**Kick-off: enclosed AC servo motor, 130 mm frame, 1.5 kW**

Our customer is a servo drive brand. It sells drive and motor kits to builders of packaging lines and small machine tools, and has the motors made under contract. Its kits lack a mid-size motor that drops into machines already drilled for the 130 frame. We expect 20,000 a year.

**Duty**
- 1.5 kW continuous at 2000 rpm, 21.5 N m peak, 3000 rpm top, on the drive's 220 V three-phase output.
- Rated in 40 °C air on a 400 × 400 × 20 mm aluminium plate. Insulation class F.
- At the middle of the free shaft, 980 N across it; also 392 N pushing inward. Bearings to last 10,000 h at 2000 rpm under both.
- Horizontal axes: nothing needs holding with the power off.
- Shaft angle reported absolutely within one turn, to 0.05°.

**Surroundings**
- Coolant spray and dust: IP65 with plugs mated. Some motors bolt onto gearboxes whose oil wets the shaft side.
- Only the two kit cables reach the motor.

**Must fit**
- Flange 130 mm square, four 9 mm holes on a 145 mm circle, pilot 110 h7 × 5 mm.
- Shaft 22 h6 over 48 mm, tip 55 mm from the mounting face, key 6 × 6 × 40 to DIN 6885, M6 centre thread.
- Cable plugs: shell 20 with four pins (U, V, W, earth), and shell 18 with ten pins (5 V and RS-485).

**Limits**
- 180 mm behind the mounting face, 130 mm above the shaft's axis with transit caps on, 8.5 kg.
- Works cost below 110 US dollars.

The maker is an electric motor works. Tooling must pay back within two years' output. The line's fitters have presses and hand tools, but nobody who can align a sensor by eye.

The designer's answer:

### What the shaft end asks for

1500 W at 2000 rpm is 1500 / 209.4 = 7.16 N m. Peak is three times that.

I put the bearing centres 14 and 106 mm behind the mounting face. The 980 N acts 27.5 mm in front of it, so the front bearing carries 980 × 133.5 / 92 = 1420 N and the rear one 440 N. The inward 392 N goes to the front bearing alone, because the rear one floats.

The shaft is weakest at the inner end of the keyway. Counted as an 18.5 mm round, it sees 980 × 15.5 / 622 = 24 MPa in bending and 17 MPa in torsion at peak. The step to 28 mm sees 19 MPa in bending, the circlip groove 14. Even a notch factor of 3 on the worst gives 3 × √(24² + 3 × 17²) = 114 MPa, against some 200 MPa that C45 endures in reversed bending.

### The main choices

| Question | Taken | Weighed | Why it loses |
|---|---|---|---|
| Cooling | grooved housing and flange | water jacket; fan | water needs a third line; a fan finds all four power pins taken |
| Housing | extrusion | die casting | with 1° a side, a 3.2 mm groove closes over 99 mm (2 × 99 × tan 1° = 3.5) |
| Metal of housing and shields | aluminium, about 1.7 kg | grey iron | about 2.8 kg more, so some 10 kg in all |
| Front bearing | 6206 | 6205 | about 7,000–8,000 h under both loads |
| Winding | one coil per tooth | overlapping coils | coil heads cross, with more copper and more handwork |
| Angle sensor | magnet on the shaft's end | optical disc | dearer, and wants careful alignment |

A holding brake would add some 35 mm to a body of 159 mm and break the length limit. Horizontal axes don't need one.

### Torque from a 50 mm core

Twelve teeth face ten surface magnets across a 1 mm gap. The teeth and poles coincide in 60 small steps a turn, which keeps cogging low.

Each phase has four coils of 40 turns. That is 160 × 0.15 m = 24 m of 1.06 mm wire, or 0.47 ohm cold. I estimate 1.05 N m per ampere warm, so 7.2 A gives 7.5 N m and 22 A gives 23 N m. Both figures await the test stand.

At 3000 rpm a 25 g magnet pulls outward with 0.025 × 0.034 × 314² = 84 N. Its 905 mm² of bond sees 0.09 N/mm², where hot epoxy holds several. Two layers of glass tape alone would see 10 × 84 / (2π × 50 × 0.4) = 6.7 N/mm², and hold hundreds. A tab in the rotor sheets carries torque to the shaft as well as the press fit.

### A housing that outgrows its core

Aluminium expands more than steel. The core is 0.13 to 0.28 mm tight when cold. At 105 °C the housing gains 122 × 85 × 11×10⁻⁶ = 0.114 mm on it, so at least 0.016 mm remains. On the thinnest wall, 3 mm, that presses with 70,000 × 0.016 / 122 × 3 / 61 = 0.45 N/mm². At a friction of 0.15 the joint then holds 0.15 × 0.45 × π × 122 × 50 × 0.061 = 79 N m against 21.5, so there is no pin.

The housing's corners fall back to a 128 mm tube. That leaves 8.5 mm round the centre of each mounting screw, enough for an M8 cap head of 6.5 mm radius. The four M5 screws of each shield sit beside those corners.

### Clamping the front bearing without holes outside

The inward push runs through a circlip, the 6206, and a steel retainer with four M4 screws, 98 N each. The retainer is screwed on from inside, so no screw hole opens into the wet recess of the pilot. The outer ring stands 0.2 mm proud of its boss, so the plate really clamps it.

Under both loads the 6206 sees 0.56 × 1420 + 1.9 × 392 = 1540 N, so its life is (19,500 / 1540)³ million turns, about 17,000 h. The rear 6204 slides against a wave washer, and an O-ring in its seat stops it creeping round.

### An angle sensor that fits one way

A brass hub holds a magnet 2.5 mm from the encoder board, about 1.3 mm from the chip. The board drops into a stepped rim on three unevenly spaced posts. A dowel clocks the rear shield, and a rib clocks the cover. Calibration on the test stand removes what error remains, so no fitter aligns anything.

### Oil, spray and the two plugs

The shaft seal is FKM, with its main lip toward the gearbox oil. O-rings close both housing joints; flat gaskets close the cover, the connector box and both receptacles.

Three 16 AWG leads run from the ring board through a grommet into the box, with slack for soldering. At 7.2 A they carry 5.5 A/mm². Earth has its own screw on the housing. The feedback receptacle sits on the encoder cover, so its five wires never pass the winding. The height limit would allow a box of about 38 mm; 22 mm holds the slack.

### Pieces and how they are made

| Pieces | Material | Process | What it asks of the shape |
|---|---|---|---|
| Front and rear shields, encoder cover, connector box | A380 | die cast, machined, painted | draft, thin webs with ribs, 0.5 mm stock on machined faces |
| Housing | 6063-T6 | extruded, sawn, bored, painted | one constant section |
| Shaft | C45 | turned, milled, seal track hardened, ground | steps falling from one collar |
| Stator and rotor sheets | M400-50A | stamped, stacked in the die | interlocks; a pierced end sheet parts the packs |
| End insulators, slot wedges | PPS-GF40 | injection moulded | no undercut without a window |
| Balance rings; magnet hub | 6061-T6; brass C360 | turned | plain round forms |
| Bearing retainer | S355 | stamped, zinc plated | flat |
| Gaskets | NBR | die cut | flat |
| Transit caps | EPDM; LDPE | moulded | stretch over the threads |
| Ring and encoder boards | FR4 | etched, assembled | notches or holes that fit one way |
| Nameplate | PET | die cut | flat |

At 20,000 a year, dies and moulds suit the repeated shapes. Bearings, seals, magnets, receptacles and screws are bought.

### Building and opening it

1. Insulate, wind, connect and varnish the stator; shrink the housing on at 180 °C.
2. Build the rotor and balance it.
3. Screw the front bearing into its shield on the bench, press both onto the shaft, and fit the circlip through the seal's bore.
4. Lower the housing over the rotor, then add the rear shield, seal, key, encoder, cover and connector box.
5. Calibrate and test; fit the caps.

The seal changes from the front. Four screws open the encoder, whose wires are long enough to unplug. The stator isn't repairable.

### Check against the memo

- **Continuous power, class F:** to be tested. Copper loss is 3 × 7.2² × 0.47 = 73 W cold, about 107 W hot. I estimate 146 °C at the hottest spot, only 9 K below the limit. A poorer mounting plate means derating.
- **Peak torque:** to be tested.
- **3000 rpm:** to be tested. Back EMF is about 210 V against 220 V, so little torque is left there.
- **Shaft loads:** met by calculation, 114 MPa against some 200.
- **10,000 h:** bearing fatigue life met at 17,000 h; grease life to be tested.
- **Angle to 0.05°:** to be tested after calibration.
- **IP65, gearbox oil:** to be tested. The box overhangs the housing's rear joint by 5 mm, so its gasket stops 0.5 mm short of that joint.
- **Flange, shaft, plugs, two cables:** met: 130 mm square, four 9 mm holes on 145 mm, pilot 110 h7 × 5; 22 h6 over 48 mm, tip at 55 mm, key 6 × 6 × 40, M6; shell 20 with four pins, shell 18 with ten.
- **Length:** met, 159 mm of 180. **Height:** met, 113.5 mm of 130 with caps.
- **Mass:** estimated at 7.3 kg, to be weighed.
- **Assembly without sensor alignment:** met.
- **Tooling payback:** not costed; needs tool quotes, spread over 40,000 motors, before release.
- **Works cost:** not costed; to be summed against 110 dollars, with FKM seals. The extrusion, the shared stamping dies and the magnetic sensor serve it.

Further points stay open. No sensor sits in the winding, so the drive's thermal model must protect it; the customer has yet to confirm that it can. The estimated 105 °C of the housing is past nitrile's usual 100 °C and right at the encoder plug's limit. The O-rings and gaskets must change to FKM, and the plug and its socket to a type rated hotter.

A housing that hot also burns whoever touches it. Before release the motor needs a hot-surface warning, which the model below doesn't have yet, and instructions that have the machine's builder guard it wherever hands can reach, without shutting off the air, for the winding has only 9 K to spare.

design.py (build123d, millimetres) builds the pieces and their assembly, and ends with product, the parts list, where each made piece names the folder of its shop programs. Its other words: bodies: what moves as one, the first standing still; joins: how the copies of a body hold; joints: a tree, each at 0 in the pose drawn; loose: taken away before the rest moves; flexible: thin and springy; cables: drawn only; order: each copy with the way it comes from, and how far; show: about six seconds of the product at work; stands: false if it is held, hung or bolted down; mounted: what a wall, door or bench holds; in_place: wound, tied or threaded where it sits; carries: the load of its use; yearly: how many are made in a year; spec: the ratings, loads, sizes and flows of such a product; drives: what moves each axis; tools: tool points with their payload; tolerances: datums, sizes and fits that matter, by piece. Part 1 of 2:

FILE: design.py
"""130 mm flange AC servo motor, 1.5 kW at 2000 rpm, 12 slots and 10 poles, with a magnetic encoder.

The shaft lies along x and the mounting face is x = 0. Pieces that are coaxial with the shaft are
built along their own z, with their X across the motor and their Y up.
"""
from functools import cache
from math import acos, asin, atan2, cos, degrees, hypot, radians, sin, tan

from build123d import *


# ---- Frame ----
FRAME = 130
AXIS_Z = FRAME / 2
ARM = 84                        # width of the housing's four flats
TUBE_D = 128                    # its outside in the corner reliefs
RELIEF_R = 5
EDGE_R = 1
LEAD_IN = 0.5
STOCK = 0.5                     # on die-cast faces that are machined
DRAFT = 1.5
GASKET_T, GASKET_SET = 1, 0.8   # free and squeezed
TIE_OUT, TIE_ACROSS = 59, 35    # the shields' screws stand like the sails of a windmill
TIES = [(TIE_ACROSS, TIE_OUT), (-TIE_OUT, TIE_ACROSS), (-TIE_ACROSS, -TIE_OUT), (TIE_OUT, -TIE_ACROSS)]
PITCH = {3: 0.5, 4: 0.7, 5: 0.8, 6: 1}
CLEAR = {3: 3.4, 4: 4.5, 5: 5.5}

# ---- Front shield: the 130 frame's servo flange, 145 bolt circle and 110 h7 pilot ----
FLANGE_T, FLANGE_R = 14, 8
BOLT_CIRCLE, BOLT_HOLE = 145, 9
PILOT_D, PILOT_H = 110, 5
RECESS_D, HUB_D = 100, 63
RIB_W, RIB_H, RIB_BLEND = 3, 4, 1.2
SINK_D, SINK_DEPTH = 9.5, 5.5
WEB_T, POCKET_FLOOR = 4, 6.5
SPIGOT_H, SPIGOT_WALL, SPIGOT_PLAY = 7, 4.5, 0.06
ORING_CORD, ORING_GLAND, ORING_ROOM, ORING_AT = 1.5, 1.2, 2, 3.5    # each O-ring's groove: 20% squeeze, 74% full; its middle from the joint face
RIM_WALL = 3                    # outside the flange's pockets
BOSS_WALL = 5                   # round each bearing
SEAL = (28, 40, 6)              # form AS of DIN 3760: shaft, bore, width
SEAL_X = -4.5
SEAL_STOP_D, SEAL_STOP_X = 38, 3.5    # lets the opened circlip pass
FRONT_BEARING = (30, 62, 16)    # 6206
FRONT_BEARING_X = 6
RETAINER_X = FRONT_BEARING_X + FRONT_BEARING[2]
NIP = 0.2                       # the outer ring stands proud of its boss, by 0.08 at its narrowest, so that the retainer clamps it
BOSS_X = RETAINER_X - NIP
RETAINER_W, RETAINER_T, RETAINER_BORE, RETAINER_SQUARE = 76, 1.9, 55, 58
RETAINER_TAP = 10

# ---- Housing ----
HOUSING_L = 99
GROOVE_W, GROOVE_FIRST, GROOVE_PITCH = 3.2, 22.5, 5
GROOVE_DEEP, GROOVE_SHALLOW = 4.5, 2               # shallow over the screws
STATOR_D, REAR_BORE, RAW_BORE = 122, 120, 118
MOUTH_L, MOUTH_ANGLE = 1.5, 20                     # lead-in for the O-rings
TIE_TAP = 15
GROMMET_X, GROMMET_HOLE, GROMMET_BORE, GROMMET_D, GROMMET_LIP = 99.6, 10, 7, 12, 1.5    # way of the phase leads
PIN_AT, PIN_D, PIN_L, PIN_IN, PIN_HOLE = (-35, 56), 3, 10, 6, 3.2    # the dowel that clocks the rear shield, and the encoder with it
PIN_SEAT = PIN_D - 0.02         # reamed under size, so that the m6 dowel stays tight in warm aluminium
EARTH_X, EARTH_TURN = 89, 240
PLATE_X, PLATE_L, PLATE_H, PLATE_T = 63, 38, 24, 0.2

# ---- Rear shield ----
SHIELD_X = FLANGE_T + HOUSING_L
SHIELD_T = 5
REAR_BEARING = (20, 47, 14)     # 6204
REAR_BEARING_X = 99
CREEP_RING_X = REAR_BEARING_X + REAR_BEARING[2] / 2    # an O-ring in the seat lets the outer ring slide but not creep round
WAVE_GAP, WAVE_H, WAVE_T, WAVE_OD, WAVE_ID, WAVES = 2, 2.3, 0.46, 46.5, 39, 4
REAR_BOSS_H = 16
REAR_FLOOR = REAR_BEARING_X + REAR_BEARING[2] + WAVE_GAP - SHIELD_X
TAIL_HOLE = 16
COVER_PILOT_H, COVER_PILOT_PLAY = 3.5, 0.6
COVER_BOSS_H, COVER_TAP = 6.5, 7
POST_R, POST_L, POST_W, POST_TAP = 18, 10, 6, 8
POST_ANGLES = (35, 145, 270)                       # uneven, so that the board fits one way only
COVER_KEY_W = 3.4                                  # stands in the cover's pocket and clocks it

# ---- Encoder cover ----
COVER_X = SHIELD_X + SHIELD_T + GASKET_SET
COVER_L, COVER_W, COVER_ARM, COVER_RELIEF_R, COVER_DRAFT = 40, 80, 53, 6, 1
COVER_GROOVE_W = 3.8
COVER_GROOVES = ((10.2, 3), (16.2, 5), (22.2, 8), (-10.2, 3), (-16.2, 5))    # place across a flat, depth
PAD_W, PAD_H = 42, 50
COVER_BORE, COVER_WALL, POCKET_W, POCKET_H = 70, 3, 36, 42
LOBE_ANGLE = 214
FOOT_W, FOOT_T, FOOT_R, COVER_SQUARE = 83, 4, 8, 67

# ---- Connector box and receptacles (MIL-DTL-5015: flange, hole square, thread, rear shell) ----
BOX_X, BOX_W, BOX_H, BOX_R = 98, 40, 22, 2
BOX_WALL, BOX_FLOOR, BOX_BOSS_D, BOX_SCREW_Y = 3.5, 3, 6.4, 12
WINDOW_X, WINDOW_L, WINDOW_W, WINDOW_R = -3, 24, 15, 3.5          # in the floor, round grommet and earth lug
EARTH_PAD_L, EARTH_PAD_W, BOX_GASKET_RIM = 26.5, 7.5, 3.25        # bare pads inside the gasket place it, seat the box on the housing and earth it
BOX_SEAT_L = SHIELD_X - BOX_X + BOX_W / 2                         # pads and gasket lie wholly on the housing, clear of its joint with the rear shield
BOX_SEAT_X = (BOX_SEAT_L - BOX_W) / 2
SHELL_TAP = 4.5                                    # blind, so that no thread leads past a gasket
POWER_SHELL = (38.1, 29.4, 31.75, 28)              # shell 20, thread 1 1/4-18 UNEF
SIGNAL_SHELL = (34.9, 27, 28.58, 25)               # shell 18, thread 1 1/8-18 UNEF
SHELL_FLANGE_T, SHELL_H, SHELL_BACK, CUP_L, SHELL_PLAY = 2.5, 20, 6, 4, 1
POWER_PINS = [(4, -4), (-4, -4), (-4, 4), (4, 4)]  # insert 20-4, A to D clockwise from its key at +x: U, V, W, earth
SIGNAL_PINS = [(0, 4 * k) for k in (-2, -1, 0, 1, 2)] + [(-5, 4 * k) for k in (-1, 0, 1)] + [(5, -2), (5, 2)]    # insert 18-1 set out in rows
BOX_SCREWS = [(0, -BOX_SCREW_Y), (0, BOX_SCREW_Y)]
BOX_Z = FRAME + GASKET_SET
POWER_Z = BOX_Z + BOX_H + GASKET_SET
SIGNAL_X, SIGNAL_Z = COVER_X + COVER_L / 2, AXIS_Z + PAD_H + GASKET_SET
BLACK_LID_D, BLACK_BARREL_D, BLACK_DISC_D, BLACK_RING_D, BLACK_LID_T, BLACK_TURN = 38, 34.5, 27, 35.4, 2, 16
BLACK_SKIRT_Z, TAB_W, TAB_REACH, STRAP_W, STRAP_T, STRAP_OUT = 2.5, 8, 28, 6, 1.2, 24.5
YELLOW_LID_D, YELLOW_BARREL_D, YELLOW_LID_T, YELLOW_SKIRT = 34, 31, 1.6, 17

# ---- Stator ----
CORE_X, SHEET_T, SHEETS = 36, 0.5, 100
CORE_L = SHEET_T * SHEETS
SLOTS, STATOR_BORE = 12, 74
SHRINK_FIT = 0.2                # the aluminium housing outgrows the core, and still grips it at full load
NOTCH_W, NOTCH_DEPTH, NOTCH_R = 4, 1.5, 0.3    # runs through the pack, for the keys of the winder and of the shrinking fixture
DIMPLE_D, DIMPLE_H, DIMPLE_FIT = 2, 0.25, 0.02    # half-sheared interlocks: the die presses each sheet's pegs into the pits of the one before
DIMPLE_R, DIMPLES = 56.5, 6
TOOTH_W, SHOE_BACK, YOKE_FACE, MOUTH_W, SLOT_R, YOKE_R = 11, 39, 54, 3, 0.5, 10
HALF_SLOT = 180 / SLOTS
SHOE_TIP = SHOE_BACK * tan(radians(HALF_SLOT)) - MOUTH_W / 2 / cos(radians(HALF_SLOT))
PEG_AT, PEG_HOLE, PEG_FIT, PEG_L, PEGS = 57.5, 2.5, 0.09, 4, 3
INSULATOR_D, INSULATOR_T, SADDLE_H, SADDLE_R = 119, 2, 3, 1
INNER_WALL_T, INNER_WALL_W, INNER_WALL_H = 1.5, 17, 7
OUTER_WALL_T, OUTER_WALL_W, OUTER_WALL_H = 2, 22, 12
LINER_T, LINER_OUT = 0.25, 2
WEDGE_T, WEDGE_LAP, WEDGE_BLADE, WEDGE_OUT = 0.8, 2.7, 1.2, 8    # its head laps the liner on both shoes: 3.7 of creepage from coil to steel
COIL_FACE = SHOE_BACK + LINER_T + WEDGE_T + 0.05
COIL_PLAY, COIL_GAP = 0.4, 2.8  # to the yoke; to the next coil, a lane for the winder's 2.2 needle
LEAD_R, LEAD_ANGLE, LEAD_D, LEAD_HOLE = 55, 7.5, 1.06, 1.35
BOARD_T = 1.6
RING_X = CORE_X + CORE_L + OUTER_WALL_H
RING_OD, RING_ID = 116, 74
HOOK_ANGLES, HOOK_W, HOOK_T, HOOK_NOTCH, HOOK_BARB = (15, 165, 285), 3.6, 1.4, 0.8, 0.6    # uneven, so that the board fits one way only
TERMINALS, TERMINAL_HOLE = {"U": 210, "V": 330, "W": 240}, 1.8    # U, V, W in turn drive the shaft anticlockwise, seen from its end
VIA_R, VIA_ANGLES = 48.7, (105, 285)
LACE_R, LACE_HOLE, LACE_T, LACE_ANGLES = 45.6, 1.6, 0.8, (0, 60, 120, 180)
POWER_WIRE, SIGNAL_WIRE = 2, 1.2    # 16 AWG and 26 AWG, PTFE

# ---- Rotor ----
POLES, ROTOR_D, YOKE_D, SEAT_D, PRESS_FIT = 10, 72, 64, 36, 0.05
MAGNET_T, MAGNET_END_PLAY, RIDGE_W, RIDGE_H = 3.6, 0.1, 1.5, 0.8    # the stack is counted to no less than its length
MAGNET_ARC = 32.5               # between radial flanks; at this arc the cogging of a magnet's two edges cancels
TAB_KEY_W, TAB_KEY_DEPTH = 6, 2.5
VENT_D, VENT_R = 5, 25
BALANCE_D, BALANCE_T, BALANCE_FIT = 69, 4, 0.08    # still 0.04 tight at 110 C
BALANCE_BORE = SEAT_D + PRESS_FIT - BALANCE_FIT

# ---- Shaft: end 22 h6, key to DIN 6885 ----
SHAFT_D, SHAFT_OUT = 22, 55
SHOULDER_X = -PILOT_H - 2       # a hub drawn up to the shoulder runs 2 clear of the shield
KEY_W, KEY_L, KEY_DEPTH, KEY_BACK = 6, 40, 3.5, 3
KEYWAY_W = KEY_W - 0.03         # P9
TRACK_END = SEAL_X + SEAL[2] + 0.5    # the seal's track runs on past its dust lip
END_TAP, TIP_CENTRE, TAIL_CENTRE = 18, 8, 3              # M6 and 60 degree centre holes
K5 = 0.01                       # on the bearing seats
CLIP_GROOVE_D, CLIP_GROOVE_W, CLIP_T, CLIP_W = 28.6, 1.6, 1.5, 3.5    # groove to DIN 471
COLLAR_D, COLLAR_W, SHOULDER_D, REAR_SHOULDER_D, NECK_D = 40, 3, 37, 26, 14
TAIL_X, TAIL_D, TAIL_L, TAIL_FLAT = 121, 8, 7, 0.5
SLEEVE_T, SLEEVE_SNOUT = 0.6, 8

# ---- Encoder ----
MAGNET_HUB_D, MAGNET_HUB_L, SET_SCREW_ANGLES = 16, 12, (90, 210)
HUB_BORE_L, HUB_HOLE = 8, 5
SENSE_MAGNET = (10, 2.5)
ENCODER_X, ENCODER_D, ENCODER_PLAY = TAIL_X + MAGNET_HUB_L + 2.5, 44, 0.2    # 1.3 from magnet to sensor
SOCKET_Y, SOCKET_H, PLUG_H, SOCKET_PITCH, WIRES = -10, 6, 8, 2, 5


def polar(r, angle):
    return r * cos(radians(angle)), r * sin(radians(angle))


def turned(point, angle):
    return tuple(Vector(*point).rotate(Axis.Z, angle))[:2]


def square(side):
    return [(sx * side / 2, sy * side / 2) for sx, sy in ((1, 1), (-1, 1), (-1, -1), (1, -1))]


def outline(points, plane=Plane.XY):
    """A closed sketch through points; a third number rounds that corner."""
    with BuildSketch(plane) as sketch:
        with BuildLine():
            Polyline(*[p[:2] for p in points], close=True)
        make_face()
        for radius in {p[2] for p in points if len(p) > 2}:
            spots = [Vector(p[:2]) for p in points if p[2:] == (radius,)]
            fillet([v for v in sketch.vertices() if any((Vector(v) - s).length < 1e-5 for s in spots)], radius)
    return sketch.sketch


def section(*points):
    """Half a section (r, z), to revolve about z."""
    return outline(points, Plane.XZ)


def tapped(d, depth):
    """Half the section of a blind tapped hole that goes down from z = 0: thread, core drill, drill point."""
    core, drilled = (d - PITCH[d]) / 2, depth + 3 * PITCH[d]
    return section((0, 0), (d / 2, 0), (d / 2, -depth), (core, -depth), (core, -drilled), (0, -drilled - core / tan(radians(59))))


def tapped_hole(d, depth):
    with BuildPart() as hole:
        revolve(tapped(d, depth), Axis.Z)
    return hole.part


def rib(inner, outer, root, top, blend=0):
    """A radial rib along X with drafted flanks and a rounded crest, from z = root to z = top; blend rounds it into a floor at z = 0."""
    foot, toe = RIB_W / 2 + abs(top - root) * tan(radians(3)), RIB_W / 2 + 2 * blend
    side = [(toe, root), (toe, root / 20), (foot, -root / 20, blend)] if blend else [(foot, root)]
    side.append((RIB_W / 2, top, 1))
    with BuildPart() as part:
        extrude(outline(side + [(-p[0], *p[1:]) for p in side[::-1]], Plane.YZ.offset(inner)), outer - inner, dir=(1, 0, 0))
    return part.part


def frame_corners():
    """The outline that housing and rear shield share: four flats, and the tube between them."""
    meet = (TUBE_D ** 2 - ARM ** 2) ** 0.5 / 2
    with BuildSketch() as sketch:
        Circle(TUBE_D / 2)
        Rectangle(FRAME, ARM)
        Rectangle(ARM, FRAME)
        fillet([v for v in sketch.vertices() if abs(max(abs(v.X), abs(v.Y)) - meet) < 1e-3], RELIEF_R)
        fillet([v for v in sketch.vertices() if abs(max(abs(v.X), abs(v.Y)) - FRAME / 2) < 1e-3], EDGE_R)
    return sketch.sketch


# ================= Shields, housing and covers =================

def corner_pockets():
    """They core out one corner of the flange from behind, between the rim, the O-ring's land and the bosses"""
    rim = FRAME / 2 - RIM_WALL
    with BuildSketch() as sketch:
        add(outline([(rim, 14, 1.1), (rim, 47, 1.1), (60, 47, 1.1), (55, 43.5, 3), (46, 44, 1.1), (53.5, 34.5, 20), (58, 24.5, 20)]))
        add(outline([(47, rim, 1.1), (41.3, rim, 1.1), (41, 55, 3), (37, 51.5, 1.1), (44.5, 45.3, 1.1), (43.7, 55.5, 3), (47, 60, 1.1)]))
        add(outline([(rim, rim, 3), (53.5, rim, 1.1), (53.5, 59, 1.1), (57, 57, 3), (59, 53.5, 1.1), (rim, 53.5, 1.1)]))
        add(outline([(14, rim, 1.1), (24.5, 58, 20), (29.3, 55.7, 1.1), (29.3, rim, 1.1)]))
    return sketch.sketch


@cache
def front_casting():
    back, seal_r, seat_r = FLANGE_T + STOCK, SEAL[1] / 2 - STOCK, FRONT_BEARING[1] / 2 - STOCK
    seal_floor, boss_r, spigot_r = SEAL_X + SEAL[2] - STOCK, FRONT_BEARING[1] / 2 + BOSS_WALL, STATOR_D / 2
    pocket_in, pocket_out, stop_r = SEAL[1] / 2 + 3.5, RETAINER_BORE / 2, SEAL_STOP_D / 2 - STOCK
    with BuildPart() as part:
        with BuildSketch(Plane.XY.offset(back)):
            RectangleRounded(FRAME, FRAME, FLANGE_R)
        extrude(amount=-back - STOCK, taper=DRAFT)
        Cylinder(spigot_r - 2, 3 * FLANGE_T, mode=Mode.SUBTRACT)
        revolve(section(
            (spigot_r + 1.5 * STOCK, back), (spigot_r + 1.5 * STOCK, -STOCK), (PILOT_D / 2 + 1.5 * STOCK, -STOCK), (PILOT_D / 2 + STOCK, -PILOT_H),
            (RECESS_D / 2 + 0.2, -PILOT_H, 0.5), (RECESS_D / 2 - 0.2, 0, 1.5), (HUB_D / 2 + 0.4, 0, 1.5), (HUB_D / 2, -PILOT_H, 0.8),
            (seal_r, -PILOT_H), (seal_r - 0.4, seal_floor), (stop_r - 0.2, seal_floor), (stop_r, SEAL_STOP_X),
            (pocket_in - 0.2, SEAL_STOP_X), (pocket_in + 0.2, -1, 1), (pocket_out - 0.5, -1, 1), (pocket_out, FRONT_BEARING_X + STOCK),
            (seat_r - 0.6, FRONT_BEARING_X + STOCK), (seat_r + 0.1, BOSS_X + STOCK), (boss_r, BOSS_X + STOCK), (boss_r + 0.8, WEB_T, 1.5),
            (spigot_r - SPIGOT_WALL + 0.4, WEB_T, 1.5), (spigot_r - SPIGOT_WALL + 1.1, back + SPIGOT_H), (spigot_r + STOCK, back + SPIGOT_H)), Axis.Z)
        with PolarLocations(0, 4, 45):
            add(rib(HUB_D / 2 - 1, RECESS_D / 2 + 1, 1, -RIB_H, RIB_BLEND))
        with PolarLocations(0, 8):    # inner ribs
            add(rib(boss_r - 1, spigot_r - 2, WEB_T - 1, FLANGE_T - 1))
        with BuildSketch(Plane.XY.offset(BOSS_X + STOCK)):    # bosses for the retainer's screws
            with PolarLocations(hypot(RETAINER_SQUARE, RETAINER_SQUARE) / 2 - 2, 4, 45):
                SlotCenterToCenter(4, 7)
        extrude(amount=WEB_T - BOSS_X - 2 * STOCK, taper=-DRAFT)
        with BuildSketch(Plane.XY.offset(back)), PolarLocations(0, 4):
            add(corner_pockets())
        extrude(amount=POCKET_FLOOR - back, taper=2, mode=Mode.SUBTRACT)
        with BuildSketch(Plane.XY.offset(back)):    # cored leads for the drills
            with PolarLocations(BOLT_CIRCLE / 2, 4, 45):
                Circle(BOLT_HOLE / 2 - 0.3)
            with Locations(*TIES):
                Circle(CLEAR[5] / 2 - 0.3)
        extrude(amount=-back - STOCK, taper=DRAFT, mode=Mode.SUBTRACT)
        with BuildSketch(Plane.XY.offset(-STOCK)):
            with Locations(*TIES):
                Circle(SINK_D / 2 - STOCK)
        extrude(amount=SINK_DEPTH, taper=4, mode=Mode.SUBTRACT)
    return part.part


# Turned faces (r, z), each from the outside of the casting inward
FRONT_FACE = [(FRAME * 0.7, 0), (PILOT_D / 2, 0), (PILOT_D / 2, LEAD_IN - PILOT_H), (PILOT_D / 2 - LEAD_IN, -PILOT_H)]
SEAL_SEAT = [(SEAL[1] / 2 + LEAD_IN, -PILOT_H), (SEAL[1] / 2, LEAD_IN - PILOT_H), (SEAL[1] / 2, SEAL_X + SEAL[2]), (SEAL_STOP_D / 2, SEAL_X + SEAL[2])]


def spigot(bore, face, way):
    """A shield's seating face and spigot (r, z), from the outside inward; way is the direction in which the spigot points."""
    r, tip = (bore - SPIGOT_PLAY) / 2, face + way * SPIGOT_H
    return [(FRAME * 0.7, face), (r, face), (r, tip - way * LEAD_IN), (r - LEAD_IN, tip), (r - SPIGOT_WALL - 1, tip)]


def bearing_seat(d, mouth, floor, through_d):
    """A bearing's seat (r, z), from its mouth to its floor."""
    way = 1 if floor > mouth else -1
    return [(d / 2 + LEAD_IN, mouth), (d / 2, mouth + way * LEAD_IN), (d / 2, floor), (through_d / 2, floor)]


def oring_groove(bore, middle, way):
    """Half the section of an O-ring's groove that is cut from the diameter bore: outward if way is 1, inward if -1."""
    floor, mouth = bore / 2 + way * ORING_GLAND, bore / 2 - way
    return section((mouth, middle - ORING_ROOM / 2), (floor, middle - ORING_ROOM / 2), (floor, middle + ORING_ROOM / 2), (mouth, middle + ORING_ROOM / 2))


def make_front_shield():
    far = BOSS_X + 2
    with BuildPart() as part:
        add(front_casting())
        revolve(section(*FRONT_FACE, (FRONT_FACE[-1][0], -PILOT_H - 1), (FRONT_FACE[0][0], -PILOT_H - 1)), Axis.Z, mode=Mode.SUBTRACT)
        seating = spigot(STATOR_D, FLANGE_T, 1)
        revolve(section(*seating, (seating[-1][0], BOSS_X), *bearing_seat(FRONT_BEARING[1], BOSS_X, FRONT_BEARING_X, SEAL_STOP_D), *SEAL_SEAT[::-1],
                        (0, -PILOT_H), (0, far), (seating[0][0], far)), Axis.Z, mode=Mode.SUBTRACT)
        revolve(oring_groove(STATOR_D, FLANGE_T + ORING_AT, -1), Axis.Z, mode=Mode.SUBTRACT)
        with Locations(Rot(180, 0, 0)), PolarLocations(BOLT_CIRCLE / 2, 4, 45):
            CounterSinkHole(BOLT_HOLE / 2, BOLT_HOLE / 2 + LEAD_IN, counter_sink_angle=90)
        with Locations(*[Location((x, y, 0), (180, 0, 0)) for x, y in TIES]):
            CounterBoreHole(CLEAR[5] / 2, SINK_D / 2, SINK_DEPTH)
        with Locations(*[(x, y, BOSS_X) for x, y in square(RETAINER_SQUARE)]):
            add(tapped_hole(4, RETAINER_TAP), mode=Mode.SUBTRACT)
    return part.part


def housing_profile():
    """The extrusion: four grooves at each edge of the sides, three on top and bottom."""
    with BuildSketch() as sketch:
        add(frame_corners())
        for side in range(4):
            for k in range(0 if side % 2 else 1, 4):
                for way in (-1, 1):
                    across = way * (GROOVE_FIRST + k * GROOVE_PITCH)
                    depth = GROOVE_SHALLOW if abs(across - TIE_ACROSS) < GROOVE_PITCH else GROOVE_DEEP
                    with Locations(turned((across, FRAME / 2), 90 * side)):
                        RectangleRounded(GROOVE_W, 2 * depth, 0.5, rotation=90 * side, mode=Mode.SUBTRACT)
        Circle(RAW_BORE / 2, mode=Mode.SUBTRACT)
    return sketch.sketch


def housing_mouth(bore, face, way):
    """The lead-in (r, z) for a spigot with its O-ring."""
    return [(bore / 2 + MOUTH_L * tan(radians(MOUTH_ANGLE)), face), (bore / 2, face + way * MOUTH_L)]


STATOR_STOP = CORE_X + CORE_L - FLANGE_T
FRONT_BORE = [*housing_mouth(STATOR_D, 0, 1), (STATOR_D / 2, STATOR_STOP), (REAR_BORE / 2, STATOR_STOP)]
REAR_MOUTH = housing_mouth(REAR_BORE, HOUSING_L, -1)
TOP_TAPS = [(EARTH_X, 0), *[(BOX_X + x, y) for x, y in BOX_SCREWS]]    # M4, x and y in the product


def make_housing():
    with BuildPart() as part:
        extrude(housing_profile(), HOUSING_L)
        revolve(section((0, 0), *FRONT_BORE, *REAR_MOUTH[::-1], (0, HOUSING_L)), Axis.Z, mode=Mode.SUBTRACT)
        with Locations(*[Location((x, y, 0), (180, 0, 0)) for x, y in TIES], *[(x, y, HOUSING_L) for x, y in TIES]):
            add(tapped_hole(5, TIE_TAP), mode=Mode.SUBTRACT)
        with Locations((*PIN_AT, HOUSING_L)):
            Hole(PIN_SEAT / 2, PIN_IN + 1)
        with BuildSketch(Plane((0, FRAME / 2, -FLANGE_T), x_dir=(0, 0, 1), z_dir=(0, 1, 0))):
            with Locations((GROMMET_X, 0)):
                Circle(GROMMET_HOLE / 2)
            with Locations(*TOP_TAPS):
                Circle(2)
        extrude(amount=-10, mode=Mode.SUBTRACT)
    return part.part


POST_TOP = ENCODER_X - SHIELD_X
LIP_R = (ENCODER_D + ENCODER_PLAY) / 2
POST_STEP = [(LIP_R + 0.3, POST_TOP + BOARD_T), (LIP_R, POST_TOP + BOARD_T - 0.3), (LIP_R, POST_TOP), (TAIL_HOLE / 2 + 4, POST_TOP)]


@cache
def rear_casting():
    spigot_r, seat_r, boss_r = REAR_BORE / 2, REAR_BEARING[1] / 2 - STOCK, REAR_BEARING[1] / 2 + BOSS_WALL
    pilot_r, tip, mouth = (COVER_BORE - COVER_PILOT_PLAY) / 2, -SPIGOT_H - STOCK, -REAR_BOSS_H - STOCK
    with BuildPart() as part:
        extrude(frame_corners().moved(Pos(0, 0, -STOCK)), SHIELD_T + STOCK, taper=2)
        fillet(part.edges().group_by(Axis.Z)[-1], 0.6)
        Cylinder(spigot_r - 2, 4 * SHIELD_T, mode=Mode.SUBTRACT)
        revolve(section(    # all of it but the rim
            (spigot_r + 1.5 * STOCK, SHIELD_T), (spigot_r + 1.5 * STOCK, -STOCK), (spigot_r + STOCK, tip), (spigot_r - SPIGOT_WALL + 1, tip),
            (spigot_r - SPIGOT_WALL + 0.5, SHIELD_T - WEB_T, 1.5), (boss_r + 0.3, SHIELD_T - WEB_T, 1.5), (boss_r - 0.5, mouth), (seat_r + 0.1, mouth),
            (seat_r - 0.7, REAR_FLOOR - STOCK), (TAIL_HOLE / 2 - STOCK, REAR_FLOOR - STOCK), (TAIL_HOLE / 2 - STOCK - 0.3, SHIELD_T),
            (pilot_r - 3, SHIELD_T, 0.8), (pilot_r - 2.7, SHIELD_T + COVER_PILOT_H, 0.5), (pilot_r - 0.2, SHIELD_T + COVER_PILOT_H, 0.8), (pilot_r, SHIELD_T)), Axis.Z)
        with PolarLocations(0, 8):
            add(rib(boss_r - 1, spigot_r - 2, SHIELD_T - WEB_T + 1, 1 - SPIGOT_H))
        with BuildSketch(Plane.XY.offset(-COVER_BOSS_H)):    # bosses for the cover's screws
            with Locations(*square(COVER_SQUARE)):
                Circle(3.5)
        extrude(amount=COVER_BOSS_H + SHIELD_T - WEB_T + 1, taper=-2)
        with BuildSketch(Plane.XY.offset(POST_TOP + BOARD_T + STOCK)):    # posts for the encoder board
            with Locations(*[Rot(0, 0, a) * Pos(POST_R + (POST_L - POST_W) / 2, 0) for a in POST_ANGLES]):
                SlotOverall(POST_L, POST_W)
        extrude(amount=SHIELD_T - 1 - POST_TOP - BOARD_T - STOCK, taper=-DRAFT)
        with BuildSketch(Plane.XY.offset(SHIELD_T - 1)):
            with Locations((0, POCKET_H - (COVER_KEY_W + COVER_PILOT_PLAY) / 2)):
                SlotOverall(POCKET_W - COVER_PILOT_PLAY, COVER_KEY_W)
        extrude(amount=COVER_PILOT_H + 1, taper=3)
    return part.part


def make_rear_shield():
    far, top = -REAR_BOSS_H - 2, POST_TOP + BOARD_T
    with BuildPart() as part:
        add(rear_casting())
        seating = spigot(REAR_BORE, 0, -1)
        revolve(section(*seating, (seating[-1][0], -REAR_BOSS_H), *bearing_seat(REAR_BEARING[1], -REAR_BOSS_H, REAR_FLOOR, TAIL_HOLE),
                        (TAIL_HOLE / 2, POST_TOP), *POST_STEP[::-1], (ENCODER_D, top), (ENCODER_D, top + 2), (0, top + 2), (0, far), (seating[0][0], far)), Axis.Z, mode=Mode.SUBTRACT)
        revolve(oring_groove(REAR_BORE, -ORING_AT, -1), Axis.Z, mode=Mode.SUBTRACT)
        revolve(oring_groove(REAR_BEARING[1], CREEP_RING_X - SHIELD_X, 1), Axis.Z, mode=Mode.SUBTRACT)
        with Locations(*TIES):
            Hole(CLEAR[5] / 2)
        with Locations(PIN_AT):
            Hole(PIN_HOLE / 2)
        with Locations(*[(x, y, SHIELD_T) for x, y in square(COVER_SQUARE)]):
            add(tapped_hole(4, COVER_TAP), mode=Mode.SUBTRACT)
        with Locations(*[(*polar(POST_R, a), POST_TOP) for a in POST_ANGLES]):
            add(tapped_hole(3, POST_TAP), mode=Mode.SUBTRACT)
    return part.part


def cover_room():
    """The mouth of the encoder cover: its bore, and the pocket under the receptacle"""
    with BuildSketch() as sketch:
        Circle(COVER_BORE / 2)
        with Locations((0, POCKET_H / 2)):
            RectangleRounded(POCKET_W, POCKET_H, 2)
        fillet([v for v in sketch.vertices() if abs(hypot(v.X, v.Y) - COVER_BORE / 2) < 1e-3 and v.Y > 1], 18)
        with PolarLocations(COVER_BORE / 2 - 1, 3, LOBE_ANGLE, 270):    # lobes core out the wide fins
            SlotOverall(12, 5)
    return sketch.sketch


@cache
def cover_casting():
    w, a, p, top = COVER_W / 2, COVER_ARM / 2, PAD_W / 2, PAD_H + STOCK / 2
    right = [(a, -w, 1.5), (a, -a, COVER_RELIEF_R), (w, -a, 1.5), (w, a, 1.5), (a, a, COVER_RELIEF_R), (a, w, 1.5), (p, w, 1), (p, top, 1.5)]
    with BuildPart() as part:
        extrude(outline(right + [(-x, y, r) for x, y, r in right[::-1]], Plane.XY.offset(COVER_L)), COVER_L + STOCK, dir=(0, 0, -1), taper=-COVER_DRAFT)
        fillet(part.edges().group_by(Axis.Z)[-1], 0.6)
        with BuildSketch(Plane.XY.offset(COVER_L)):
            for side in (90, 180, 270):
                for across, depth in COVER_GROOVES:
                    with Locations(turned((across, w), side)):
                        RectangleRounded(COVER_GROOVE_W, 2 * depth, 1.1, rotation=side)
        extrude(amount=FOOT_T - COVER_L, taper=COVER_DRAFT, mode=Mode.SUBTRACT)
        with BuildSketch(Plane.XY.offset(-STOCK)):    # foot
            RectangleRounded(FOOT_W, FOOT_W, FOOT_R)
        extrude(amount=FOOT_T + STOCK, taper=3)
        extrude(cover_room().moved(Pos(0, 0, -STOCK)), COVER_L + STOCK - COVER_WALL, taper=DRAFT, mode=Mode.SUBTRACT)
        fillet(part.faces().filter_by(Plane.XY).filter_by_position(Axis.Z, COVER_L - COVER_WALL - 0.1, COVER_L - COVER_WALL + 0.1).edges(), 0.9)
    return part.part


def make_encoder_cover():
    pad = Plane((0, PAD_H, COVER_L / 2), x_dir=(0, 0, 1), z_dir=(0, 1, 0))
    with BuildPart() as part:
        add(cover_casting())
        split(bisect_by=Plane.XY, keep=Keep.TOP)
        split(bisect_by=pad, keep=Keep.BOTTOM)
        with Locations(*square(COVER_SQUARE)):
            Hole(CLEAR[4] / 2)
        with BuildSketch(pad):
            Circle((SIGNAL_SHELL[3] + SHELL_PLAY) / 2)
        extrude(amount=POCKET_H - PAD_H - 2, mode=Mode.SUBTRACT)
        with Locations(pad), Locations(*square(SIGNAL_SHELL[1])):
            add(tapped_hole(3, SHELL_TAP), mode=Mode.SUBTRACT)
    return part.part


@cache
def box_casting():
    top, inner, boss = BOX_H + STOCK, BOX_W / 2 - BOX_WALL, (POWER_SHELL[1] - BOX_BOSS_D) / 2
    corner = [(inner, boss, 1.5), (boss, boss, BOX_BOSS_D / 2 - 0.2), (boss, inner, 1.5)]
    with BuildPart() as part:
        with BuildSketch(Plane.XY.offset(top)):
            RectangleRounded(BOX_W, BOX_W, BOX_R)
        extrude(amount=-top, taper=1)
        extrude(outline([(*turned(p[:2], a), p[2]) for a in range(0, 360, 90) for p in corner], Plane.XY.offset(top)), BOX_FLOOR - top, taper=2, mode=Mode.SUBTRACT)
        with BuildSketch(), Locations((BOX_SEAT_X, 0)), Locations(*BOX_SCREWS):
            SlotOverall(EARTH_PAD_L, EARTH_PAD_W)
        extrude(amount=-GASKET_SET, taper=5)
        with BuildSketch(Plane.XY.offset(-GASKET_SET)):
            with Locations((WINDOW_X, 0)):
                RectangleRounded(WINDOW_L, WINDOW_W, WINDOW_R)
            with Locations(*BOX_SCREWS):
                Circle(CLEAR[4] / 2)
        extrude(amount=BOX_FLOOR + GASKET_SET, taper=-3, mode=Mode.SUBTRACT)
    return part.part


def make_connector_box():
    with BuildPart() as part:
        add(box_casting())
        split(bisect_by=Plane.XY.offset(BOX_H), keep=Keep.BOTTOM)
        chamfer(part.faces().sort_by(Axis.Z)[-1].outer_wire().edges(), LEAD_IN)
        with Locations(*[(x, y, BOX_H) for x, y in square(POWER_SHELL[1])]):
            add(tapped_hole(3, SHELL_TAP), mode=Mode.SUBTRACT)
    return part.part


def make_bearing_retainer():
    """Clamps the front bearing's outer ring against its shoulder"""
    with BuildPart() as part:
        with BuildSketch():
            RectangleRounded(RETAINER_W, RETAINER_W, (RETAINER_W - RETAINER_SQUARE) / 2)
            Circle(RETAINER_BORE / 2, mode=Mode.SUBTRACT)
            with Locations(*square(RETAINER_SQUARE)):
                Circle(CLEAR[4] / 2, mode=Mode.SUBTRACT)
        extrude(amount=RETAINER_T)
    return part.part


# ================= Gaskets, caps and nameplate =================

def make_cover_gasket():
    with BuildPart() as part:
        with BuildSketch():
            RectangleRounded(FOOT_W, FOOT_W, FOOT_R)
            with Locations((0, PAD_H / 2)):
                RectangleRounded(PAD_W + 1, PAD_H, 1)
            add(cover_room(), mode=Mode.SUBTRACT)
            with Locations(*square(COVER_SQUARE)):
                Circle(CLEAR[4] / 2, mode=Mode.SUBTRACT)
        extrude(amount=GASKET_T)
    return part.part


def make_box_gasket():
    length, width = BOX_SEAT_L - 1, BOX_W - 1
    with BuildPart() as part:
        with BuildSketch():
            RectangleRounded(length, width, BOX_R)
            RectangleRounded(length - 2 * BOX_GASKET_RIM, width - 2 * BOX_GASKET_RIM, BOX_R, mode=Mode.SUBTRACT)
        extrude(amount=GASKET_T)
    return part.part


def shell_gasket(flange, holes, thread, back):
    """The gasket under a receptacle's flange."""
    with BuildPart() as part:
        with BuildSketch():
            RectangleRounded(flange, flange, 3)
            Circle((back + SHELL_PLAY) / 2, mode=Mode.SUBTRACT)
            with Locations(*square(holes)):
                Circle(CLEAR[3] / 2, mode=Mode.SUBTRACT)
        extrude(amount=GASKET_T)
    return part.part


def make_power_gasket():
    return shell_gasket(*POWER_SHELL)


def make_signal_gasket():
    return shell_gasket(*SIGNAL_SHELL)


BLACK_BORE = POWER_SHELL[2] - 0.7    # barrel and ring are stretched over the thread


def make_black_cap():
    """Dust cap with a pull tab, tethered by a strap to a ring; z = 0 is the receptacle's flange."""
    top, rim, ring = SHELL_H + BLACK_LID_T, BLACK_LID_D / 2, BLACK_RING_D / 2
    with BuildPart() as part:
        with BuildSketch(Plane.XY.offset(SHELL_H)) as lid:
            Circle(rim)
            SlotOverall(2 * TAB_REACH, TAB_W, rotation=90)
            with Locations((0, TAB_REACH)):
                Rectangle(TAB_W + 2, 2 * TAB_REACH, mode=Mode.SUBTRACT)
            Circle(rim)
            fillet([v for v in lid.vertices() if abs(hypot(v.X, v.Y) - rim) < 1e-3 and v.Y < -1], 4)
        extrude(amount=BLACK_LID_T)
        fillet(part.edges().group_by(Axis.Z)[-1], 0.6)
        with Locations((0, 0, top)):
            Cylinder(BLACK_DISC_D / 2, 0.8)
        revolve(section((BLACK_BORE / 2, BLACK_SKIRT_Z), (BLACK_BARREL_D / 2, BLACK_SKIRT_Z), (BLACK_BARREL_D / 2, SHELL_H), (BLACK_BORE / 2, SHELL_H)), Axis.Z)
        revolve(section((BLACK_BORE / 2 + LEAD_IN, 0), (ring, 0), (ring, 1.5), (BLACK_BORE / 2, 1.5), (BLACK_BORE / 2, LEAD_IN)), Axis.Z)
        high, low, knee, t = top - 0.4, 0.15, ring + 3.5, STRAP_T
        extrude(outline([(rim - 2, high), (STRAP_OUT + 1, high, 4), (knee, low, 2), (ring - 1.1, low), (ring - 1.1, low + t),
                         (knee - 1, low + t, 2 - t), (STRAP_OUT - 0.5, high - t, 4 - t), (rim - 2, high - t)], Plane.YZ), STRAP_W / 2, both=True)
    return part.part


def make_yellow_cap():
    """Push-on dust cap with a finger nub; z = 0 is the underside of its top."""
    grip, barrel, lid = (SIGNAL_SHELL[2] - 0.35) / 2, YELLOW_BARREL_D / 2, YELLOW_LID_D / 2
    with BuildPart() as part:
        with BuildSketch(Plane.XY.offset(YELLOW_LID_T - 1.5)):
            Ellipse(1.6, 5)
            split(bisect_by=Plane.XZ)
        revolve(axis=Axis((0, 0, YELLOW_LID_T - 1.5), (1, 0, 0)))
        split(bisect_by=Plane.XY.offset(YELLOW_LID_T - 0.5), keep=Keep.TOP)
        revolve(section((0, 0), (grip, 0), (grip, -2.5), (grip + 0.3, -YELLOW_SKIRT), (barrel, -YELLOW_SKIRT), (barrel + 0.3, 0),
                        (lid, 0), (lid - 0.1, YELLOW_LID_T, 0.6), (0, YELLOW_LID_T)), Axis.Z)
    return part.part


def make_nameplate():
    with BuildPart() as part:
        with BuildSketch():
            RectangleRounded(PLATE_L, PLATE_H, 0.5)
        extrude(amount=PLATE_T)
    return part.part


# ================= Stator =================

def mirrored(side):
    """Points on the -Y side of X, and their mirror images on the way back."""
    return side + [(p[0], -p[1], *p[2:]) for p in side[::-1] if p[1]]


def slot_line(inset=0):
    """The corners of the slot that lies along X, from the tip of one shoe round to the other, inset from the steel."""
    shoe, flank, yoke, r = SHOE_BACK + inset, TOOTH_W / 2 + inset, YOKE_FACE - inset, SLOT_R - inset
    return mirrored([turned((shoe, SHOE_TIP), -HALF_SLOT), (*turned((shoe, flank), -HALF_SLOT), r), (*turned((yoke, flank), -HALF_SLOT), r),
                     (yoke / cos(radians(HALF_SLOT)), 0, YOKE_R - inset)])


def slot_corners():
    """The slot with its mouth."""
    return [(STATOR_BORE / 2 - 1, -MOUTH_W / 2), *slot_line(), (STATOR_BORE / 2 - 1, MOUTH_W / 2)]


def lamination(face, dimples, end=False):
    """A sheet with a pit below and a peg above at each dimple. The end sheet is pierced there instead, which parts one pack from the next in the die."""
    with BuildPart() as part:
        extrude(face, SHEET_T)
        with Locations(*dimples):
            Cylinder(DIMPLE_D / 2, 2 * (SHEET_T if end else DIMPLE_H), mode=Mode.SUBTRACT)
        if not end:
            with BuildSketch(Plane.XY.offset(SHEET_T)), Locations(*dimples):
                Circle((DIMPLE_D + DIMPLE_FIT) / 2)
            extrude(amount=DIMPLE_H)
    return part.part


STATOR_DIMPLES = [polar(DIMPLE_R, 360 / DIMPLES * (k + 0.5)) for k in range(DIMPLES)]


def stator_face():
    """One ring with twelve teeth, which are needle wound through the slots' mouths."""
    with BuildSketch() as sketch:
        Circle((STATOR_D + SHRINK_FIT) / 2)
        Circle(STATOR_BORE / 2, mode=Mode.SUBTRACT)
        with PolarLocations(0, SLOTS, HALF_SLOT):
            add(outline(slot_corners()), mode=Mode.SUBTRACT)
        with PolarLocations(PEG_AT, PEGS):
            Circle(PEG_HOLE / 2, mode=Mode.SUBTRACT)
        with Locations((0, STATOR_D / 2)):
            RectangleRounded(NOTCH_W, 2 * NOTCH_DEPTH, NOTCH_R, mode=Mode.SUBTRACT)
    return sketch.sketch


def make_stator_lamination():
    return lamination(stator_face(), STATOR_DIMPLES)


def make_stator_end_lamination():
    return lamination(stator_face(), STATOR_DIMPLES, end=True)


def make_slot_liner():
    """Covers the slot's steel from the tip of one shoe to the other."""
    with BuildPart() as part:
        extrude(outline(slot_line() + slot_line(LINER_T)[::-1]), CORE_L / 2 + LINER_OUT, both=True)
    return part.part


def wedge_line(depth):
    """Three points across the slot, depth behind the liner on the shoes."""
    return mirrored([turned((SHOE_BACK + LINER_T + depth, SHOE_TIP - WEDGE_LAP), -HALF_SLOT), ((SHOE_BACK + LINER_T + depth) / cos(radians(HALF_SLOT)), 0)])


def make_slot_wedge():
    """Its head shuts the slot's mouth and its blade parts the two coils, out to their end turns; it is pushed into the needle's lane."""
    half, root, tip, nose = CORE_L / 2 + WEDGE_OUT, wedge_line(WEDGE_T / 2)[1][0], YOKE_FACE + 1, 4
    with BuildPart() as part:
        extrude(outline(wedge_line(0) + wedge_line(WEDGE_T)[::-1]), half, both=True)
        for at, thick, reach in ((root, WEDGE_BLADE, half - 0.5), (tip, WEDGE_BLADE - 0.3, half - nose)):
            with BuildSketch(Plane.YZ.offset(at)):
                RectangleRounded(thick, 2 * reach, 0.4)
        loft(ruled=True)
    return part.part


def tooth_saddle():
    """Saddle and two cheeks for one end of a coil; z = 0 lies on the core, the tooth runs along X."""
    half = TOOTH_W / 2
    with BuildPart() as part:
        extrude(outline([(-half, 0), (half, 0), (half, SADDLE_H, SADDLE_R), (-half, SADDLE_H, SADDLE_R)], Plane.YZ.offset(SHOE_BACK - 0.5)), YOKE_FACE - SHOE_BACK + 1, dir=(1, 0, 0))
        with BuildSketch():
            with Locations((SHOE_BACK - INNER_WALL_T / 2, 0)):
                RectangleRounded(INNER_WALL_T, INNER_WALL_W, 0.5)
            with Locations((COIL_FACE - 1, 0)):    # keeps the wire off the shoe, which leaves room for the wedge's head
                RectangleRounded(2, TOOTH_W - 2 * SADDLE_R, 0.4)
        extrude(amount=INNER_WALL_H, taper=1)
        with BuildSketch(), Locations((YOKE_FACE + OUTER_WALL_T / 2, 0)):
            RectangleRounded(OUTER_WALL_T, OUTER_WALL_W, 0.5)
        extrude(amount=OUTER_WALL_H, taper=1)
    return part.part


def end_ring(saddle):
    """One moulding for a whole end of the core; its pegs are pressed into the pack."""
    with BuildPart() as part:
        with BuildSketch():
            Circle(INSULATOR_D / 2)
            add(outline([(*polar(YOKE_FACE / cos(radians(HALF_SLOT)), (2 * k + 1) * HALF_SLOT), YOKE_R) for k in range(SLOTS)]), mode=Mode.SUBTRACT)
        extrude(amount=INSULATOR_T)
        with PolarLocations(0, SLOTS):
            add(saddle)
        with BuildSketch(), PolarLocations(PEG_AT, PEGS):
            Circle((PEG_HOLE + PEG_FIT) / 2)
        extrude(amount=-PEG_L)
        chamfer(part.edges().group_by(Axis.Z)[0], 0.4)
    return part.part


def make_tooth_insulator():
    return end_ring(tooth_saddle())


LEAD_SPOTS = [polar(LEAD_R, -LEAD_ANGLE), polar(LEAD_R, LEAD_ANGLE)]
HOOK_R, HOOK_Z = RING_OD / 2 - HOOK_NOTCH + 0.1, OUTER_WALL_H + BOARD_T + 0.1


def hook_window():
    """The room under a hook's barb, which is open through the ring."""
    with BuildPart() as part:
        with BuildSketch(Plane.XY.offset(HOOK_Z)), Locations((HOOK_R - 2, 0)):
            Rectangle(4, HOOK_W)
        extrude(amount=-HOOK_Z, taper=-0.6)
    return part.part


def board_hook():
    tip, back, top = HOOK_R - 0.1 - HOOK_BARB, HOOK_R + HOOK_T, HOOK_Z + 2
    with BuildPart() as part:
        extrude(outline([(tip - 0.2, 0), (back + 0.2, 0), (back, top), (HOOK_R + 0.3, top), (tip, HOOK_Z + 0.4)], Plane.XZ), HOOK_W, both=True)
        extrude(outline([(-HOOK_W / 2, 0), (HOOK_W / 2, 0), (HOOK_W / 2 - 0.2, top), (0.2 - HOOK_W / 2, top)], Plane.YZ), RING_OD, dir=(1, 0, 0), mode=Mode.INTERSECT)
    return part.part


def make_lead_insulator():
    """The end ring on the side of the leads: slotted posts stand the coils' ends upright under their holes, and three hooks hold the ring board down."""
    with BuildPart() as saddle:
        add(tooth_saddle())
        with BuildSketch(), Locations(*[(x + 1.3, y) for x, y in LEAD_SPOTS]):
            RectangleRounded(2.4, 3.6, 0.8)
        extrude(amount=OUTER_WALL_H, taper=1)
        with BuildSketch(Plane.XY.offset(SADDLE_H)), Locations(*[(x - 0.5, y) for x, y in LEAD_SPOTS]):
            SlotCenterToCenter(1, LEAD_D - 0.04)
        extrude(amount=OUTER_WALL_H - SADDLE_H, taper=-0.5, mode=Mode.SUBTRACT)
        extrude(outline([(-2, OUTER_WALL_H - 2), (2, OUTER_WALL_H - 2), (2.5, OUTER_WALL_H + 1), (-2.5, OUTER_WALL_H + 1)], Plane.YZ), RING_OD, dir=(1, 0, 0), mode=Mode.SUBTRACT)    # clears a phase lead's tip
    with BuildPart() as part:
        add(end_ring(saddle.part))
        with Locations(*[Rot(0, 0, a) for a in HOOK_ANGLES]):
            add(board_hook())
            add(hook_window(), mode=Mode.SUBTRACT)
    return part.part


def make_coil():
    """The room that 40 turns of 1.06 mm wire take round a tooth, with both their ends: 72 mm2 a side, 73% full on the square of the enamelled wire. z = 0 is the core's middle."""
    width, length = TOOTH_W + 2 * LINER_T + 0.1, CORE_L + 2 * SADDLE_H
    with BuildPart() as part:
        for at in (COIL_FACE, YOKE_FACE - COIL_PLAY):
            build = at * tan(radians(HALF_SLOT)) - COIL_GAP / 2 / cos(radians(HALF_SLOT)) - width / 2
            with BuildSketch(Plane.YZ.offset(at)):
                RectangleRounded(width + 2 * build, length + 2 * build, SADDLE_R + build)
        loft(ruled=True)
        with BuildSketch(Plane.YZ):
            RectangleRounded(width, length, SADDLE_R)
        extrude(amount=YOKE_FACE, mode=Mode.SUBTRACT)
        with BuildSketch(Plane.XY.offset(length / 2)), Locations(*[(x - 1, y) for x, y in LEAD_SPOTS]):
            SlotCenterToCenter(2, LEAD_D)
        extrude(amount=LEAD_D)
        with BuildSketch(Plane.XY.offset(length / 2)), Locations(*LEAD_SPOTS):
            Circle(LEAD_D / 2)
        extrude(amount=OUTER_WALL_H - SADDLE_H + BOARD_T + 1)
    return part.part


def ring_outline():
    with BuildSketch() as sketch:
        Circle(RING_OD / 2)
        Circle(RING_ID / 2, mode=Mode.SUBTRACT)
        with Locations(*[Rot(0, 0, a) * Pos(RING_OD / 2, 0) for a in HOOK_ANGLES]):
            RectangleRounded(2 * HOOK_NOTCH, HOOK_W + 0.8, 0.5, mode=Mode.SUBTRACT)
    return sketch.sketch


def make_ring_board():
    """Joins the coils in series and in star, and takes the three phase leads."""
    with BuildPart() as part:
        with BuildSketch():
            add(ring_outline())
            with PolarLocations(LEAD_R, 2 * SLOTS, LEAD_ANGLE):
                Circle(LEAD_HOLE / 2, mode=Mode.SUBTRACT)
            with Locations(*[polar(LEAD_R, a) for a in TERMINALS.values()], *[polar(VIA_R, a) for a in VIA_ANGLES]):
                Circle(TERMINAL_HOLE / 2, mode=Mode.SUBTRACT)
            with Locations(*[polar(LACE_R, a) for a in LACE_ANGLES]):
                Circle(LACE_HOLE / 2, mode=Mode.SUBTRACT)
        extrude(amount=BOARD_T)
    return part.part


def make_lead_lacing():
    """A turn of cord over the phase leads, through the ring board and round its inner edge; its knot is left out"""
    inner, outer, top = RING_ID / 2, LACE_R - LACE_HOLE / 2 + 0.1, BOARD_T + POWER_WIRE
    with BuildPart() as part:
        with BuildSketch(Plane.XZ):
            held = Polygon((inner, 0), (outer, 0), (outer, BOARD_T), (outer - 1.4, top), (inner + 2.6, top), (inner, BOARD_T), align=None)
            offset(amount=LACE_T)
            add(held, mode=Mode.SUBTRACT)
        extrude(amount=LACE_T / 2, both=True)
    return part.part


# ================= Rotor =================

COLLAR_X = CORE_X - BALANCE_T
SEAT_END = CORE_X + CORE_L + BALANCE_T
KEY_X = KEY_BACK + KEY_L / 2 - SHAFT_OUT
STEPS = [    # diameter, from, to
    (SHAFT_D, -SHAFT_OUT, SHOULDER_X), (SEAL[0], SHOULDER_X, TRACK_END), (FRONT_BEARING[0] + K5, TRACK_END, RETAINER_X),
    (SHOULDER_D, RETAINER_X, COLLAR_X - COLLAR_W), (COLLAR_D, COLLAR_X - COLLAR_W, COLLAR_X), (SEAT_D + PRESS_FIT, COLLAR_X, SEAT_END),
    (REAR_SHOULDER_D, SEAT_END, REAR_BEARING_X), (REAR_BEARING[0] + K5, REAR_BEARING_X, SHIELD_X), (NECK_D, SHIELD_X, TAIL_X), (TAIL_D - 0.03, TAIL_X, TAIL_X + TAIL_L)]

def shaft_line(stock={}):
    """The shaft's outline (r, z) from tip to tail, with a lead-in on each free edge; stock: what is left on a step for grinding."""
    line = []
    for k, (d, start, end) in enumerate(STEPS):
        more = stock.get(STEPS[k], 0)
        r, lead = d / 2 + more, LEAD_IN + more / 2
        line += [(r - lead, start), (r, start + lead)] if k == 0 or STEPS[k - 1][0] < d else [(r, start)]
        line += [(r, end - lead), (r - lead, end)] if k == len(STEPS) - 1 or STEPS[k + 1][0] < d else [(r, end)]
    return line


def make_shaft():
    with BuildPart() as part:
        tail, cone = TAIL_X + TAIL_L, 0.5 / tan(radians(30))
        revolve(section((0, TIP_CENTRE * cone - SHAFT_OUT), (TIP_CENTRE / 2, -SHAFT_OUT), *shaft_line(), (TAIL_CENTRE / 2, tail), (0, tail - TAIL_CENTRE * cone)), Axis.Z)
        groove = FRONT_BEARING_X - CLIP_GROOVE_W
        revolve(section((CLIP_GROOVE_D / 2, groove), (COLLAR_D, groove), (COLLAR_D, FRONT_BEARING_X), (CLIP_GROOVE_D / 2, FRONT_BEARING_X)), Axis.Z, mode=Mode.SUBTRACT)
        with Locations(Location((0, 0, -SHAFT_OUT), (180, 0, 0))):
            add(tapped_hole(6, END_TAP), mode=Mode.SUBTRACT)
        for floor, width, start, end in ((SHAFT_D / 2 - KEY_DEPTH, KEYWAY_W, KEY_X - KEY_L / 2, KEY_X + KEY_L / 2),
                                         (SEAT_D / 2 - TAB_KEY_DEPTH, TAB_KEY_W, CORE_X - TAB_KEY_W / 2, SEAT_END + TAB_KEY_W)):
            with BuildSketch(Plane((0, floor, (start + end) / 2), x_dir=(0, 0, 1), z_dir=(0, 1, 0))):
                SlotOverall(end - start, width)
            extrude(amount=KEY_W, mode=Mode.SUBTRACT)
        with Locations((0, TAIL_D / 2 - TAIL_FLAT, TAIL_X + 1)):    # flat for the hub's set screw
            Box(TAIL_D, 2, TAIL_L, align=(Align.CENTER, Align.MIN, Align.MIN), mode=Mode.SUBTRACT)
    return part.part


ROTOR_DIMPLES = [polar(VENT_R, 90 + 720 / POLES * k) for k in range(POLES // 2)]


def rotor_face():
    """Ridges place the magnets and a tab keys it to the shaft"""
    with BuildSketch() as sketch:
        Circle(YOKE_D / 2)
        with PolarLocations(YOKE_D / 2, POLES):
            RectangleRounded(2 * RIDGE_H, RIDGE_W, 0.3)
        Circle(SEAT_D / 2, mode=Mode.SUBTRACT)
        with Locations((0, SEAT_D / 2)):
            RectangleRounded(TAB_KEY_W - 0.1, 2 * TAB_KEY_DEPTH - 1, 0.5)
        with PolarLocations(VENT_R, POLES // 2, 270):
            Circle(VENT_D / 2, mode=Mode.SUBTRACT)
    return sketch.sketch


def make_rotor_lamination():
    return lamination(rotor_face(), ROTOR_DIMPLES)


def make_rotor_end_lamination():
    return lamination(rotor_face(), ROTOR_DIMPLES, end=True)


def make_magnet():
    with BuildPart() as part:
        with BuildSketch():
            Circle(YOKE_D / 2 + MAGNET_T)
            Circle(YOKE_D / 2 + 0.05, mode=Mode.SUBTRACT)    # bond line
            Polygon((0, 0), polar(ROTOR_D, -MAGNET_ARC / 2), polar(ROTOR_D, MAGNET_ARC / 2), align=None, mode=Mode.INTERSECT)
        extrude(amount=CORE_L - 2 * MAGNET_END_PLAY)
    return part.part


def make_rotor_band():
    with BuildPart() as part:
        with BuildSketch():
            Circle(ROTOR_D / 2)
            Circle(YOKE_D / 2 + MAGNET_T, mode=Mode.SUBTRACT)
        extrude(amount=CORE_L)
    return part.part


def make_balance_ring():
    """Holds the stack and the magnets endwise, and takes the balancing putty"""
    r, bore = BALANCE_D / 2, BALANCE_BORE / 2
    with BuildPart() as part:
        revolve(section((bore + LEAD_IN, 0), (r, 0), (r, BALANCE_T - LEAD_IN), (r - LEAD_IN, BALANCE_T), (bore + LEAD_IN, BALANCE_T), (bore, BALANCE_T - LEAD_IN), (bore, LEAD_IN)), Axis.Z)
    return part.part


def make_key():
    with BuildPart() as part:
        with BuildSketch():
            SlotOverall(KEY_L, KEY_W)
        extrude(amount=KEY_W)
    return part.part


def keyed_round(z, r, top, half):
    """A section of the sleeve: round, and drawn tight over a ridge."""
    touch = atan2(top, half) - acos(r / hypot(top, half))
    x, y = r * cos(touch), r * sin(touch)
    with BuildSketch(Plane.XY.offset(z)) as sketch:
        with BuildLine():
            Polyline((x, y), (half, top), (-half, top), (-x, y))
            ThreePointArc((-x, y), (0, -r), (x, y))
        make_face()
    return sketch.sketch


def make_shaft_sleeve():
    """Heat-shrink tube that guards shaft and key in transit; its wrinkles are left out"""
    r, top, tip = SHAFT_D / 2, SHAFT_D / 2 - KEY_DEPTH + KEY_W, -SHAFT_OUT
    with BuildPart() as part:
        for t, mode in ((SLEEVE_T, Mode.ADD), (0, Mode.SUBTRACT)):
            rows = [(tip - SLEEVE_SNOUT, 5, 10.5, 0.5), (tip - 2.5, 5.5, 10, 1), (tip - 0.8, r - 2, top - 1.5, 2), (tip, r, top, KEY_W / 2), (SHOULDER_X - 0.1, r, top, KEY_W / 2)]
            loft([keyed_round(z - t * (0 < k < 4), a + t, b + t, c + t / 2) for k, (z, a, b, c) in enumerate(rows)], ruled=True, mode=mode)
        split(bisect_by=Plane((0, 11.5, tip - SLEEVE_SNOUT + 0.1), z_dir=(0, 0.25, 1)), keep=Keep.TOP)
    return part.part


# ================= Encoder =================

HUB_POCKET_D = SENSE_MAGNET[0] + 0.1
SET_SCREW_Z = TAIL_L / 2 + 0.5


def make_magnet_hub():
    r, bore, pocket, floor = MAGNET_HUB_D / 2, TAIL_D / 2, HUB_POCKET_D / 2, MAGNET_HUB_L - SENSE_MAGNET[1]
    with BuildPart() as part:
        revolve(section((bore + 0.3, 0), (r - 0.3, 0), (r, 0.3), (r, MAGNET_HUB_L - 0.3), (r - 0.3, MAGNET_HUB_L), (pocket + 0.3, MAGNET_HUB_L),
                        (pocket, MAGNET_HUB_L - 0.3), (pocket, floor), (HUB_HOLE / 2, floor), (HUB_HOLE / 2, HUB_BORE_L), (bore, HUB_BORE_L), (bore, 0.3)), Axis.Z)
        for angle in SET_SCREW_ANGLES:
            with BuildSketch(Plane((0, 0, SET_SCREW_Z), z_dir=(*polar(1, angle), 0))):
                Circle(1.5)
            extrude(amount=MAGNET_HUB_D, mode=Mode.SUBTRACT)
    return part.part


SOCKET_PINS = [((k - WIRES // 2) * SOCKET_PITCH, SOCKET_Y) for k in range(WIRES)]


def make_encoder_board():
    """Its underside, with the sensor, looks at the magnet; the socket stands on top."""
    with BuildPart() as part:
        with BuildSketch():
            Circle(ENCODER_D / 2)
            with Locations(*[polar(POST_R, a) for a in POST_ANGLES]):
                Circle(1.6, mode=Mode.SUBTRACT)
            with Locations(*SOCKET_PINS):
                Circle(0.4, mode=Mode.SUBTRACT)
        extrude(amount=BOARD_T)
    return part.part


def make_encoder_socket():
    """Molex Micro-Latch 53253-0570: the notch in its wall keys the plug."""
    with BuildPart() as part:
        Box(12, 3.65, SOCKET_H, align=(Align.CENTER, Align.CENTER, Align.MIN))
        with Locations((0, 0, 1.5)):
            Box(10.8, 2.6, SOCKET_H, align=(Align.CENTER, Align.CENTER, Align.MIN), mode=Mode.SUBTRACT)
            Box(7, 3, SOCKET_H, align=(Align.CENTER, Align.MAX, Align.MIN), mode=Mode.SUBTRACT)
        with GridLocations(SOCKET_PITCH, 0, WIRES, 1):
            Box(0.5, 0.5, 3.4, align=(Align.CENTER, Align.CENTER, Align.MAX))
    return part.part


def make_encoder_plug():
    """Molex Micro-Latch 51065-0500; z = 0 is the socket's foot. It is drawn 0.05 tight for the grip of its contacts and friction lock"""
    with BuildPart() as part:
        with Locations((0, 0, 1.5)):
            Box(10.85, 2.65, PLUG_H - 1.5, align=(Align.CENTER, Align.CENTER, Align.MIN))
            Box(6.8, 1.8, PLUG_H - 1.5, align=(Align.CENTER, Align.MAX, Align.MIN))
        with Locations((0, 0, PLUG_H)):
            Box(11.8, 3.6, 1, align=(Align.CENTER, Align.CENTER, Align.MAX))
    return part.part
